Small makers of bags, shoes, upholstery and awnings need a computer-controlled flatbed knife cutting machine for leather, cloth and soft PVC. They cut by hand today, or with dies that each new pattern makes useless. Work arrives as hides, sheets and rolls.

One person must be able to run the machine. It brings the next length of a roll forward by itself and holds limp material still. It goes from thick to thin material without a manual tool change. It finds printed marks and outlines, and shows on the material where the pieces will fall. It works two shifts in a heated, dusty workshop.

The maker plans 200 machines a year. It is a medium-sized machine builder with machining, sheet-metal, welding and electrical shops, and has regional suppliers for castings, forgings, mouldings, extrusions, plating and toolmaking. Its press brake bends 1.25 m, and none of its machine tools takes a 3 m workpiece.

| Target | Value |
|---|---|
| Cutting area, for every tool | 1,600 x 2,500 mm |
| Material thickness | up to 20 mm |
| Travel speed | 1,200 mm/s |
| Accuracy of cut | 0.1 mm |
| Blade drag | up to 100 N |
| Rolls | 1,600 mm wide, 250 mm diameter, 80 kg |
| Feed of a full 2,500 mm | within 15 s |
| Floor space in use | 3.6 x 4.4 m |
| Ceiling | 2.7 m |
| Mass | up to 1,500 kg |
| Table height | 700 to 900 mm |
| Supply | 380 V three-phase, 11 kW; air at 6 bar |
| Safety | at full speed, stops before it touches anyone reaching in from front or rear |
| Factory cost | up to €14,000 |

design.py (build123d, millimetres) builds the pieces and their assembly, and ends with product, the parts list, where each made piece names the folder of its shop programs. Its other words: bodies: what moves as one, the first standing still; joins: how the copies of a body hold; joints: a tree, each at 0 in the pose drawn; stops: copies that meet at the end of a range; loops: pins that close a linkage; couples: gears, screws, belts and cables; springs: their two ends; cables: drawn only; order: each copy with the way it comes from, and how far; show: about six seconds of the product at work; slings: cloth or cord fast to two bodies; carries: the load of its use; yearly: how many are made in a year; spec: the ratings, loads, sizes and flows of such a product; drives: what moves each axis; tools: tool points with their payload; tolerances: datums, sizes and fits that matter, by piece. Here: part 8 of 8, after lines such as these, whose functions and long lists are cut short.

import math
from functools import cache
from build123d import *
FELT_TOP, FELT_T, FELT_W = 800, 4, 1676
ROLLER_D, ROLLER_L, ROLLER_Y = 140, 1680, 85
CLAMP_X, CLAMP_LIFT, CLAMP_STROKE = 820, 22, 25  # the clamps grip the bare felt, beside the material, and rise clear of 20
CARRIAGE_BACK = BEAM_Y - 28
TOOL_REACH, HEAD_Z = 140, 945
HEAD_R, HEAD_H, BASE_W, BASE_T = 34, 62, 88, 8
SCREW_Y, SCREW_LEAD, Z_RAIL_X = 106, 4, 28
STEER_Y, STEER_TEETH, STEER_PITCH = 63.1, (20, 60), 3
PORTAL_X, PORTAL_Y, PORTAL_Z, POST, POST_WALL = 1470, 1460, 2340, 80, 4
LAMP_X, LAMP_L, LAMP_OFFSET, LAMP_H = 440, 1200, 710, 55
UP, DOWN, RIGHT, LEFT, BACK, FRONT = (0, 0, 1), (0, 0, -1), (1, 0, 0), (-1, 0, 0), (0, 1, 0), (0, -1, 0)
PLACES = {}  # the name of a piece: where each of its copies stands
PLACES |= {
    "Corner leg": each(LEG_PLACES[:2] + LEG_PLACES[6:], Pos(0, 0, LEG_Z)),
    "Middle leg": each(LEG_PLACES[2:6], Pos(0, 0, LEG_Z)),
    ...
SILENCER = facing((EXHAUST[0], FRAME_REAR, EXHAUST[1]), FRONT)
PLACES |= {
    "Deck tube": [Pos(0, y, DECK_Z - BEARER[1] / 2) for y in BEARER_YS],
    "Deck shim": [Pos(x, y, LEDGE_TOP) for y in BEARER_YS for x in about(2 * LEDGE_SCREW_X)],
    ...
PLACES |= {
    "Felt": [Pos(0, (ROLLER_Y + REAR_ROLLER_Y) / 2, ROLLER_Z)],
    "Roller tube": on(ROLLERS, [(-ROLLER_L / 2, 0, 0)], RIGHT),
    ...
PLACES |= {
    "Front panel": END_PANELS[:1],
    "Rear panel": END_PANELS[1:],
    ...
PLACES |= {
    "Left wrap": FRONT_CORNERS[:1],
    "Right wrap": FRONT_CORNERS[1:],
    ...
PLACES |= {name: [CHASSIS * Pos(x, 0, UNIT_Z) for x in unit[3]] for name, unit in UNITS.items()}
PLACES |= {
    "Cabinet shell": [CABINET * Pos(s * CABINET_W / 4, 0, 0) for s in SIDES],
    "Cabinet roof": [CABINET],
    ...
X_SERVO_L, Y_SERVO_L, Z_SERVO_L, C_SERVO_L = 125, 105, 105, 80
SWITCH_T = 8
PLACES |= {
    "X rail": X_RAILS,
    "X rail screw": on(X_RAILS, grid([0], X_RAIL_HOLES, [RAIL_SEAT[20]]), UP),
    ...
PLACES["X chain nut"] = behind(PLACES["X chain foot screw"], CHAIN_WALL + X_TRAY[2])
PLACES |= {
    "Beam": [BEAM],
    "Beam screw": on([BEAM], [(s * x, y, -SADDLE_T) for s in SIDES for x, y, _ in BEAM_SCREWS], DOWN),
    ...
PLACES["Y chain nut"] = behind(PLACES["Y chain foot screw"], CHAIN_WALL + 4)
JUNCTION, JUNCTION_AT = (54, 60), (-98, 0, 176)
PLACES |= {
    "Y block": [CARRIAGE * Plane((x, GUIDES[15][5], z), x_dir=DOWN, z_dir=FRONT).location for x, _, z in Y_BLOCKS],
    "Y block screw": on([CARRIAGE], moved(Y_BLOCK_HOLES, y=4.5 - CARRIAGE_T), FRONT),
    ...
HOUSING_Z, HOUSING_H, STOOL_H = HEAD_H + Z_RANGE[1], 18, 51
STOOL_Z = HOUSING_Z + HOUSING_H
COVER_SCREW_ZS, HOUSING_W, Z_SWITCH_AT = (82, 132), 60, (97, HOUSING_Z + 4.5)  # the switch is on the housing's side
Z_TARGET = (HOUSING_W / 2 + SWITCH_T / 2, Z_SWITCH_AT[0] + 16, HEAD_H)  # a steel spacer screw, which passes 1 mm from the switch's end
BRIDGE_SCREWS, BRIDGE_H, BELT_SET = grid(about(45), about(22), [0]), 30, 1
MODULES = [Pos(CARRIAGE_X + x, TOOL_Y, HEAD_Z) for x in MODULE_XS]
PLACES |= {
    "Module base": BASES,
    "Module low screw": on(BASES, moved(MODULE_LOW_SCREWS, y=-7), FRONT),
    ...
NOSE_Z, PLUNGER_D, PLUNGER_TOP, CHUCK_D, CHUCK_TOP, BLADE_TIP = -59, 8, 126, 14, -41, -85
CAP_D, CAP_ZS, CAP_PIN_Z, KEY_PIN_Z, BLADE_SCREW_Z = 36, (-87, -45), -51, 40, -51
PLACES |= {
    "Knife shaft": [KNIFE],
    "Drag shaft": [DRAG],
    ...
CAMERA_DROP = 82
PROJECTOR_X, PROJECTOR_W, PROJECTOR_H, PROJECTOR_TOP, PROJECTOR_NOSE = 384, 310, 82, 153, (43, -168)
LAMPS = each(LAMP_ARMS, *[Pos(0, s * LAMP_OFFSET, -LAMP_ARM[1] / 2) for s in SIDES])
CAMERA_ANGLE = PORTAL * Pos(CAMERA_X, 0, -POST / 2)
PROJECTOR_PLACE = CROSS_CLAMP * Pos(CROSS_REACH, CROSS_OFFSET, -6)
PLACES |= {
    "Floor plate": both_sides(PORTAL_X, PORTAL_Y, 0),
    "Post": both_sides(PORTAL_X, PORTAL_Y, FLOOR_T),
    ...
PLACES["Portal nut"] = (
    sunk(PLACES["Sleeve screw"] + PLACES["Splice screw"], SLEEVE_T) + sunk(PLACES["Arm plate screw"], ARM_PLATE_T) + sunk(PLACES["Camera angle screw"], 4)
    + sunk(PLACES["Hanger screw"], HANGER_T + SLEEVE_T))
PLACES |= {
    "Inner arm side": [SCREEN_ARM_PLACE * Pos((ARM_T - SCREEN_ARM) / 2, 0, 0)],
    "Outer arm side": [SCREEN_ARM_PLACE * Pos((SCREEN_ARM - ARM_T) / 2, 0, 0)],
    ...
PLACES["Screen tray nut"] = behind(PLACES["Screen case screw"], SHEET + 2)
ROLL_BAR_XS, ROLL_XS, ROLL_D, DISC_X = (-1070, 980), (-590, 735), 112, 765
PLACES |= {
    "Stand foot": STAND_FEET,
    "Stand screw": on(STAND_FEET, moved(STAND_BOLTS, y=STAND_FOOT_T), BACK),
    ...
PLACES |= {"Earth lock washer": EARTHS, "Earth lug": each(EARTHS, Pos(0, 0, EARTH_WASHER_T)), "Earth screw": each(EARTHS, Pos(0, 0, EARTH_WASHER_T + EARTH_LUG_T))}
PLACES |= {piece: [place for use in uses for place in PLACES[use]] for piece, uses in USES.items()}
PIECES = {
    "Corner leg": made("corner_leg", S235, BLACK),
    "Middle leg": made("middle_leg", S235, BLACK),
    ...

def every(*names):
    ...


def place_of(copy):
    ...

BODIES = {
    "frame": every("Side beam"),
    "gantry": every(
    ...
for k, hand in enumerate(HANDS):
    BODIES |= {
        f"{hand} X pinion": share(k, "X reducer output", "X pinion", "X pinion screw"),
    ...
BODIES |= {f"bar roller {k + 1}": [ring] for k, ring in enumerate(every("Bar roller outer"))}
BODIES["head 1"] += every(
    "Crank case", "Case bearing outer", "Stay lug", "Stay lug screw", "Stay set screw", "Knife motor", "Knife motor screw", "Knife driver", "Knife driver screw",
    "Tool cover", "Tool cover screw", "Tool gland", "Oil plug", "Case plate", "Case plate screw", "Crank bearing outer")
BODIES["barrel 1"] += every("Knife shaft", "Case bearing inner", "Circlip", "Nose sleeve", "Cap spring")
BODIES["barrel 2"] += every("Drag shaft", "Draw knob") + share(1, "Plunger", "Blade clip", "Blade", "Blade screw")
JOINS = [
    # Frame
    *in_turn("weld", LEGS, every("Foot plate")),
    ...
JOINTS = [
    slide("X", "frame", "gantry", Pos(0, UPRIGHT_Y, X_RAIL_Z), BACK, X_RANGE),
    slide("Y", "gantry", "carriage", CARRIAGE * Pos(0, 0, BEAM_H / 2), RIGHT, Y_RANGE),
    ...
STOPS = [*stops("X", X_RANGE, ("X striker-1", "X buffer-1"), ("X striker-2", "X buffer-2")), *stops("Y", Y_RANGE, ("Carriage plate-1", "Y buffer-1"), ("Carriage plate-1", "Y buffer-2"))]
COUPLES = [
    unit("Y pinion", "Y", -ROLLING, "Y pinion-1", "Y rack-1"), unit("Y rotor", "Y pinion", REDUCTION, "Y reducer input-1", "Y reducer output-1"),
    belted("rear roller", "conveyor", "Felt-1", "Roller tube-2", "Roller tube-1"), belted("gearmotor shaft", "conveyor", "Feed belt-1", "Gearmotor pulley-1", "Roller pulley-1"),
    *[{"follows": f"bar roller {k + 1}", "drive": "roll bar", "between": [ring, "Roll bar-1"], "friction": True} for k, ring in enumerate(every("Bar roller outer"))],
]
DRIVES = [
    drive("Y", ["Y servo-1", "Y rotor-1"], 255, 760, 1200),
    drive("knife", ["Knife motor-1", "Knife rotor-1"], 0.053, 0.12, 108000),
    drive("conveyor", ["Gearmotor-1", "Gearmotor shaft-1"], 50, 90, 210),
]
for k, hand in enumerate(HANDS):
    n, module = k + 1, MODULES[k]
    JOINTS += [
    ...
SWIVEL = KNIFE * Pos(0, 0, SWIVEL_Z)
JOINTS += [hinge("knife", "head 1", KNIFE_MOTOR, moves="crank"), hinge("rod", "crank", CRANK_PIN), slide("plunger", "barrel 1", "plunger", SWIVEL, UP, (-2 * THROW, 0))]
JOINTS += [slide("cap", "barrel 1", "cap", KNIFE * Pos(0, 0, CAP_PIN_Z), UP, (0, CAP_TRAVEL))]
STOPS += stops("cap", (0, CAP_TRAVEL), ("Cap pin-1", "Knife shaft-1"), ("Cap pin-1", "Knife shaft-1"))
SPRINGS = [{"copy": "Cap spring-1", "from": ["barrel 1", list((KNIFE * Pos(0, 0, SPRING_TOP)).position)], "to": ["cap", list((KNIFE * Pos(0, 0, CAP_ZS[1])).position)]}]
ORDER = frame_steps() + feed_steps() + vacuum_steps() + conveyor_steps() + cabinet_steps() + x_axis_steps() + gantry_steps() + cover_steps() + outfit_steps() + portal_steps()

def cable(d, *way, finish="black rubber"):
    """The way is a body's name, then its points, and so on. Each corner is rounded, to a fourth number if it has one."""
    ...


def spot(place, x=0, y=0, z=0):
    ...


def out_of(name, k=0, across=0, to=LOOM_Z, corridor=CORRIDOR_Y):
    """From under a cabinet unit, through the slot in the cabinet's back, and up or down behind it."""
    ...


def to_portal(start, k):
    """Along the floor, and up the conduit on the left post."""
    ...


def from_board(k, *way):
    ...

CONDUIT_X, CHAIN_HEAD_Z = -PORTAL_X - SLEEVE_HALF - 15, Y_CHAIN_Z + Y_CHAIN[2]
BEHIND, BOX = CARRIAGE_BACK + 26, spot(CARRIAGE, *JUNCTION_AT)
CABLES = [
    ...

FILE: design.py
    # Portal
    cable(26, "frame", (CONDUIT_X, PORTAL_Y - 24, 330), (CONDUIT_X, PORTAL_Y - 24, PORTAL_Z - 10)),
    cable(8, *to_portal(out_of("Service breaker"), 0), (-1300, PORTAL_Y - 30, PORTAL_Z + 62), (-1120, PORTAL_Y - 45, PORTAL_Z + 56), (-1040, PORTAL_Y - 62, PORTAL_Z + 20), spot(PROJECTOR_PLACE, 45, -70, 200), spot(PROJECTOR_PLACE, 45, -70, PROJECTOR_TOP)),
    cable(6, *to_portal(out_of("Computer", across=-20), 1), (-1250, PORTAL_Y - 20, PORTAL_Z + 56), (-1010, PORTAL_Y - 58, PORTAL_Z + 50), spot(PROJECTOR_PLACE, 60, -90, 200), spot(PROJECTOR_PLACE, 60, -90, PROJECTOR_TOP)),
    cable(5, *to_portal(out_of("Computer", across=-30), 2), (-950, PORTAL_Y + 20, PORTAL_Z + 50), (-880, PORTAL_Y + 56, PORTAL_Z + 40), (-850, PORTAL_Y + 56, PORTAL_Z - 60), (-690, PORTAL_Y + 56, PORTAL_Z - 200),
          (-520, PORTAL_Y + 56, PORTAL_Z - 10), (-370, PORTAL_Y + 56, PORTAL_Z - 10), (-310, PORTAL_Y + 50, PORTAL_Z - 175), (-220, PORTAL_Y + 50, PORTAL_Z - 185), (-165, PORTAL_Y + 50, PORTAL_Z - 250),
          (-20, PORTAL_Y + 46, PORTAL_Z - 122), spot(CAMERA_ANGLE, 4, 46, -CAMERA_DROP)),
    cable(5, *to_portal(out_of("Service breaker", across=11), 3), (-700, PORTAL_Y - 18, PORTAL_Z + 44), (-560, PORTAL_Y - 56, PORTAL_Z + 50), (-400, PORTAL_Y - 52, PORTAL_Z - 20), (-180, PORTAL_Y - 46, PORTAL_Z - 115),
          spot(CAMERA_ANGLE, 4, -46, -CAMERA_DROP)),
    cable(7, *to_portal(out_of("Service breaker", across=-11), 4), (-1000, PORTAL_Y, PORTAL_Z + 48), (-330, PORTAL_Y, PORTAL_Z + 48), (-310, PORTAL_Y - 75, PORTAL_Z + 46), (-330, PORTAL_Y - 60, PORTAL_Z - 235),
          (-LAMP_X, PORTAL_Y - 40, PORTAL_Z - 215), spot(LAMPS[0], 0, LAMP_L / 2 + 50, -8), spot(LAMPS[0], 0, LAMP_L / 2, -8)),
    *[cable(6, "frame", spot(LAMPS[k], 18, LAMP_L / 2, -8), spot(LAMPS[k + 1], 18, -LAMP_L / 2, -8)) for k in (0, 2)],
    cable(6, "frame", spot(LAMPS[1], -18, -LAMP_L / 2, -8), spot(LAMPS[1], -18, -LAMP_L / 2 - 50, -8), (90 - LAMP_X, PORTAL_Y + 46, PORTAL_Z - 110), (110 - LAMP_X, PORTAL_Y + 44, PORTAL_Z - 10),
          (LAMP_X - 110, PORTAL_Y + 44, PORTAL_Z - 10), (LAMP_X - 90, PORTAL_Y + 46, PORTAL_Z - 110), spot(LAMPS[3], -10, -LAMP_L / 2 - 50, -8), spot(LAMPS[3], -10, -LAMP_L / 2, -8)),
]
for k, module in enumerate(MODULES):
    head, top = f"head {k + 1}", BOX[2] + JUNCTION[1] / 2
    leave = lambda x, y: ["carriage", (BOX[0] + x, CARRIAGE_BACK + y, top), (BOX[0] + x, CARRIAGE_BACK + y, top + 30 + 8 * k)]
    CABLES += [
        cable(5, *leave(-18 + 24 * k, 20), spot(module, 25, 180, 200), spot(module, 25, SCREW_Y, 200), spot(module, 25, SCREW_Y, STOOL_Z + STOOL_H + 0.55 * Z_SERVO_L)),
        cable(5, *leave(-8 + 24 * k, 20), spot(module, 35, 180, 202), spot(module, 35, 112, 202), spot(module, 36, 100, 262), head, spot(module, 25, STEER_Y, 215), spot(module, 25, STEER_Y, HEAD_H + BRIDGE_H + 0.9 * C_SERVO_L)),
        cable(3, *from_board(2 + 4 * k, spot(module, 30, 184, 194), spot(module, 31, 150, 194), *[spot(module, Z_TARGET[0], Z_SWITCH_AT[0] - 8, z) for z in (194, Z_SWITCH_AT[1] + SWITCH_T / 2)])),
        cable(3, *from_board(3 + 4 * k, spot(module, 30, 184, 207), spot(module, 31, 150, 207), spot(module, 41, 118, 207), spot(module, 41, 96, 245), head, spot(module, 39, 70, 205), spot(module, 36, 66, 84),
                             spot(module, 33, 36, 84), spot(module, 12, 36, 84))),
    ]


PLUNGE, CAP_RISE, FEED = FELT_TOP - HEAD_Z - BLADE_TIP, BLADE_TIP - CAP_ZS[0], 250
SHOW = [
    {"move": {"X": -FEED, "conveyor": math.degrees(FEED / ((ROLLER_D + FELT_T) / 2)), "roll bar": math.degrees(FEED / (ROLL_D / 2))}, "seconds": 1, "steady": True},
    {"move": {"left clamp": CLAMP_LIFT, "right clamp": CLAMP_LIFT}, "seconds": 0.5},
    {"move": {"X": -850, "Y": -500, "C1": 180}, "seconds": 0.8},
    {"move": {"Z1": PLUNGE, "cap": CAP_RISE, "knife": 1440}, "seconds": 0.5},
    {"move": {"X": 450, "knife": 5760}, "seconds": 1.1, "steady": True},
    {"move": {"C1": 90, "knife": 6480}, "seconds": 0.2},
    {"move": {"Y": 400, "knife": 10080}, "seconds": 0.8, "steady": True},
    {"move": {"Z1": 0, "cap": 0, "Z2": PLUNGE}, "seconds": 0.5},
    {"move": {"X": -250}, "seconds": 0.6, "steady": True},
    {"move": {"Z2": 0}, "seconds": 0.5},
]

# The blower draws air from the deck through a zone's valve, the main and the filter, and blows it out behind the machine
VACUUM = {"of": "air", "bar": 0.2, "in": list(spot(PLACES["Deck nipple"][0], z=20)), "out": list(spot(SILENCER, z=10)), "bore": 30}

product = {
    "name": "CNC flatbed knife cutter",
    "yearly": 200,
    "pieces": PIECES,
    "bodies": BODIES,
    "joins": JOINS,
    "joints": JOINTS,
    "stops": STOPS,
    "loops": [{"type": "ball", "between": ["rod", "plunger"], "at": list(SWIVEL.position), "axis": list(UP)}],
    "couples": COUPLES,
    "springs": SPRINGS,
    "slings": [["X chain-1", "frame", "gantry"], ["Y chain-1", "gantry", "carriage"]],
    "drives": DRIVES,
    "tools": [{"on": blade, "at": list(place_of(blade).position), "payload_kg": 2} for blade in every("Blade")],
    "order": ORDER,
    # Each saddle is screwed to the beam before their dowels' holes are reamed
    "tolerances": {"together": [["Beam", "Left saddle"], ["Beam", "Right saddle"]]},
    "cables": CABLES,
    "show": SHOW,
    "carries": [{"on": ["Roll bar-1"], "newtons": 800}],
    "spec": {"grams": 1200000, "volts": 380, "watts": 11000, "flows": [VACUUM]},
}
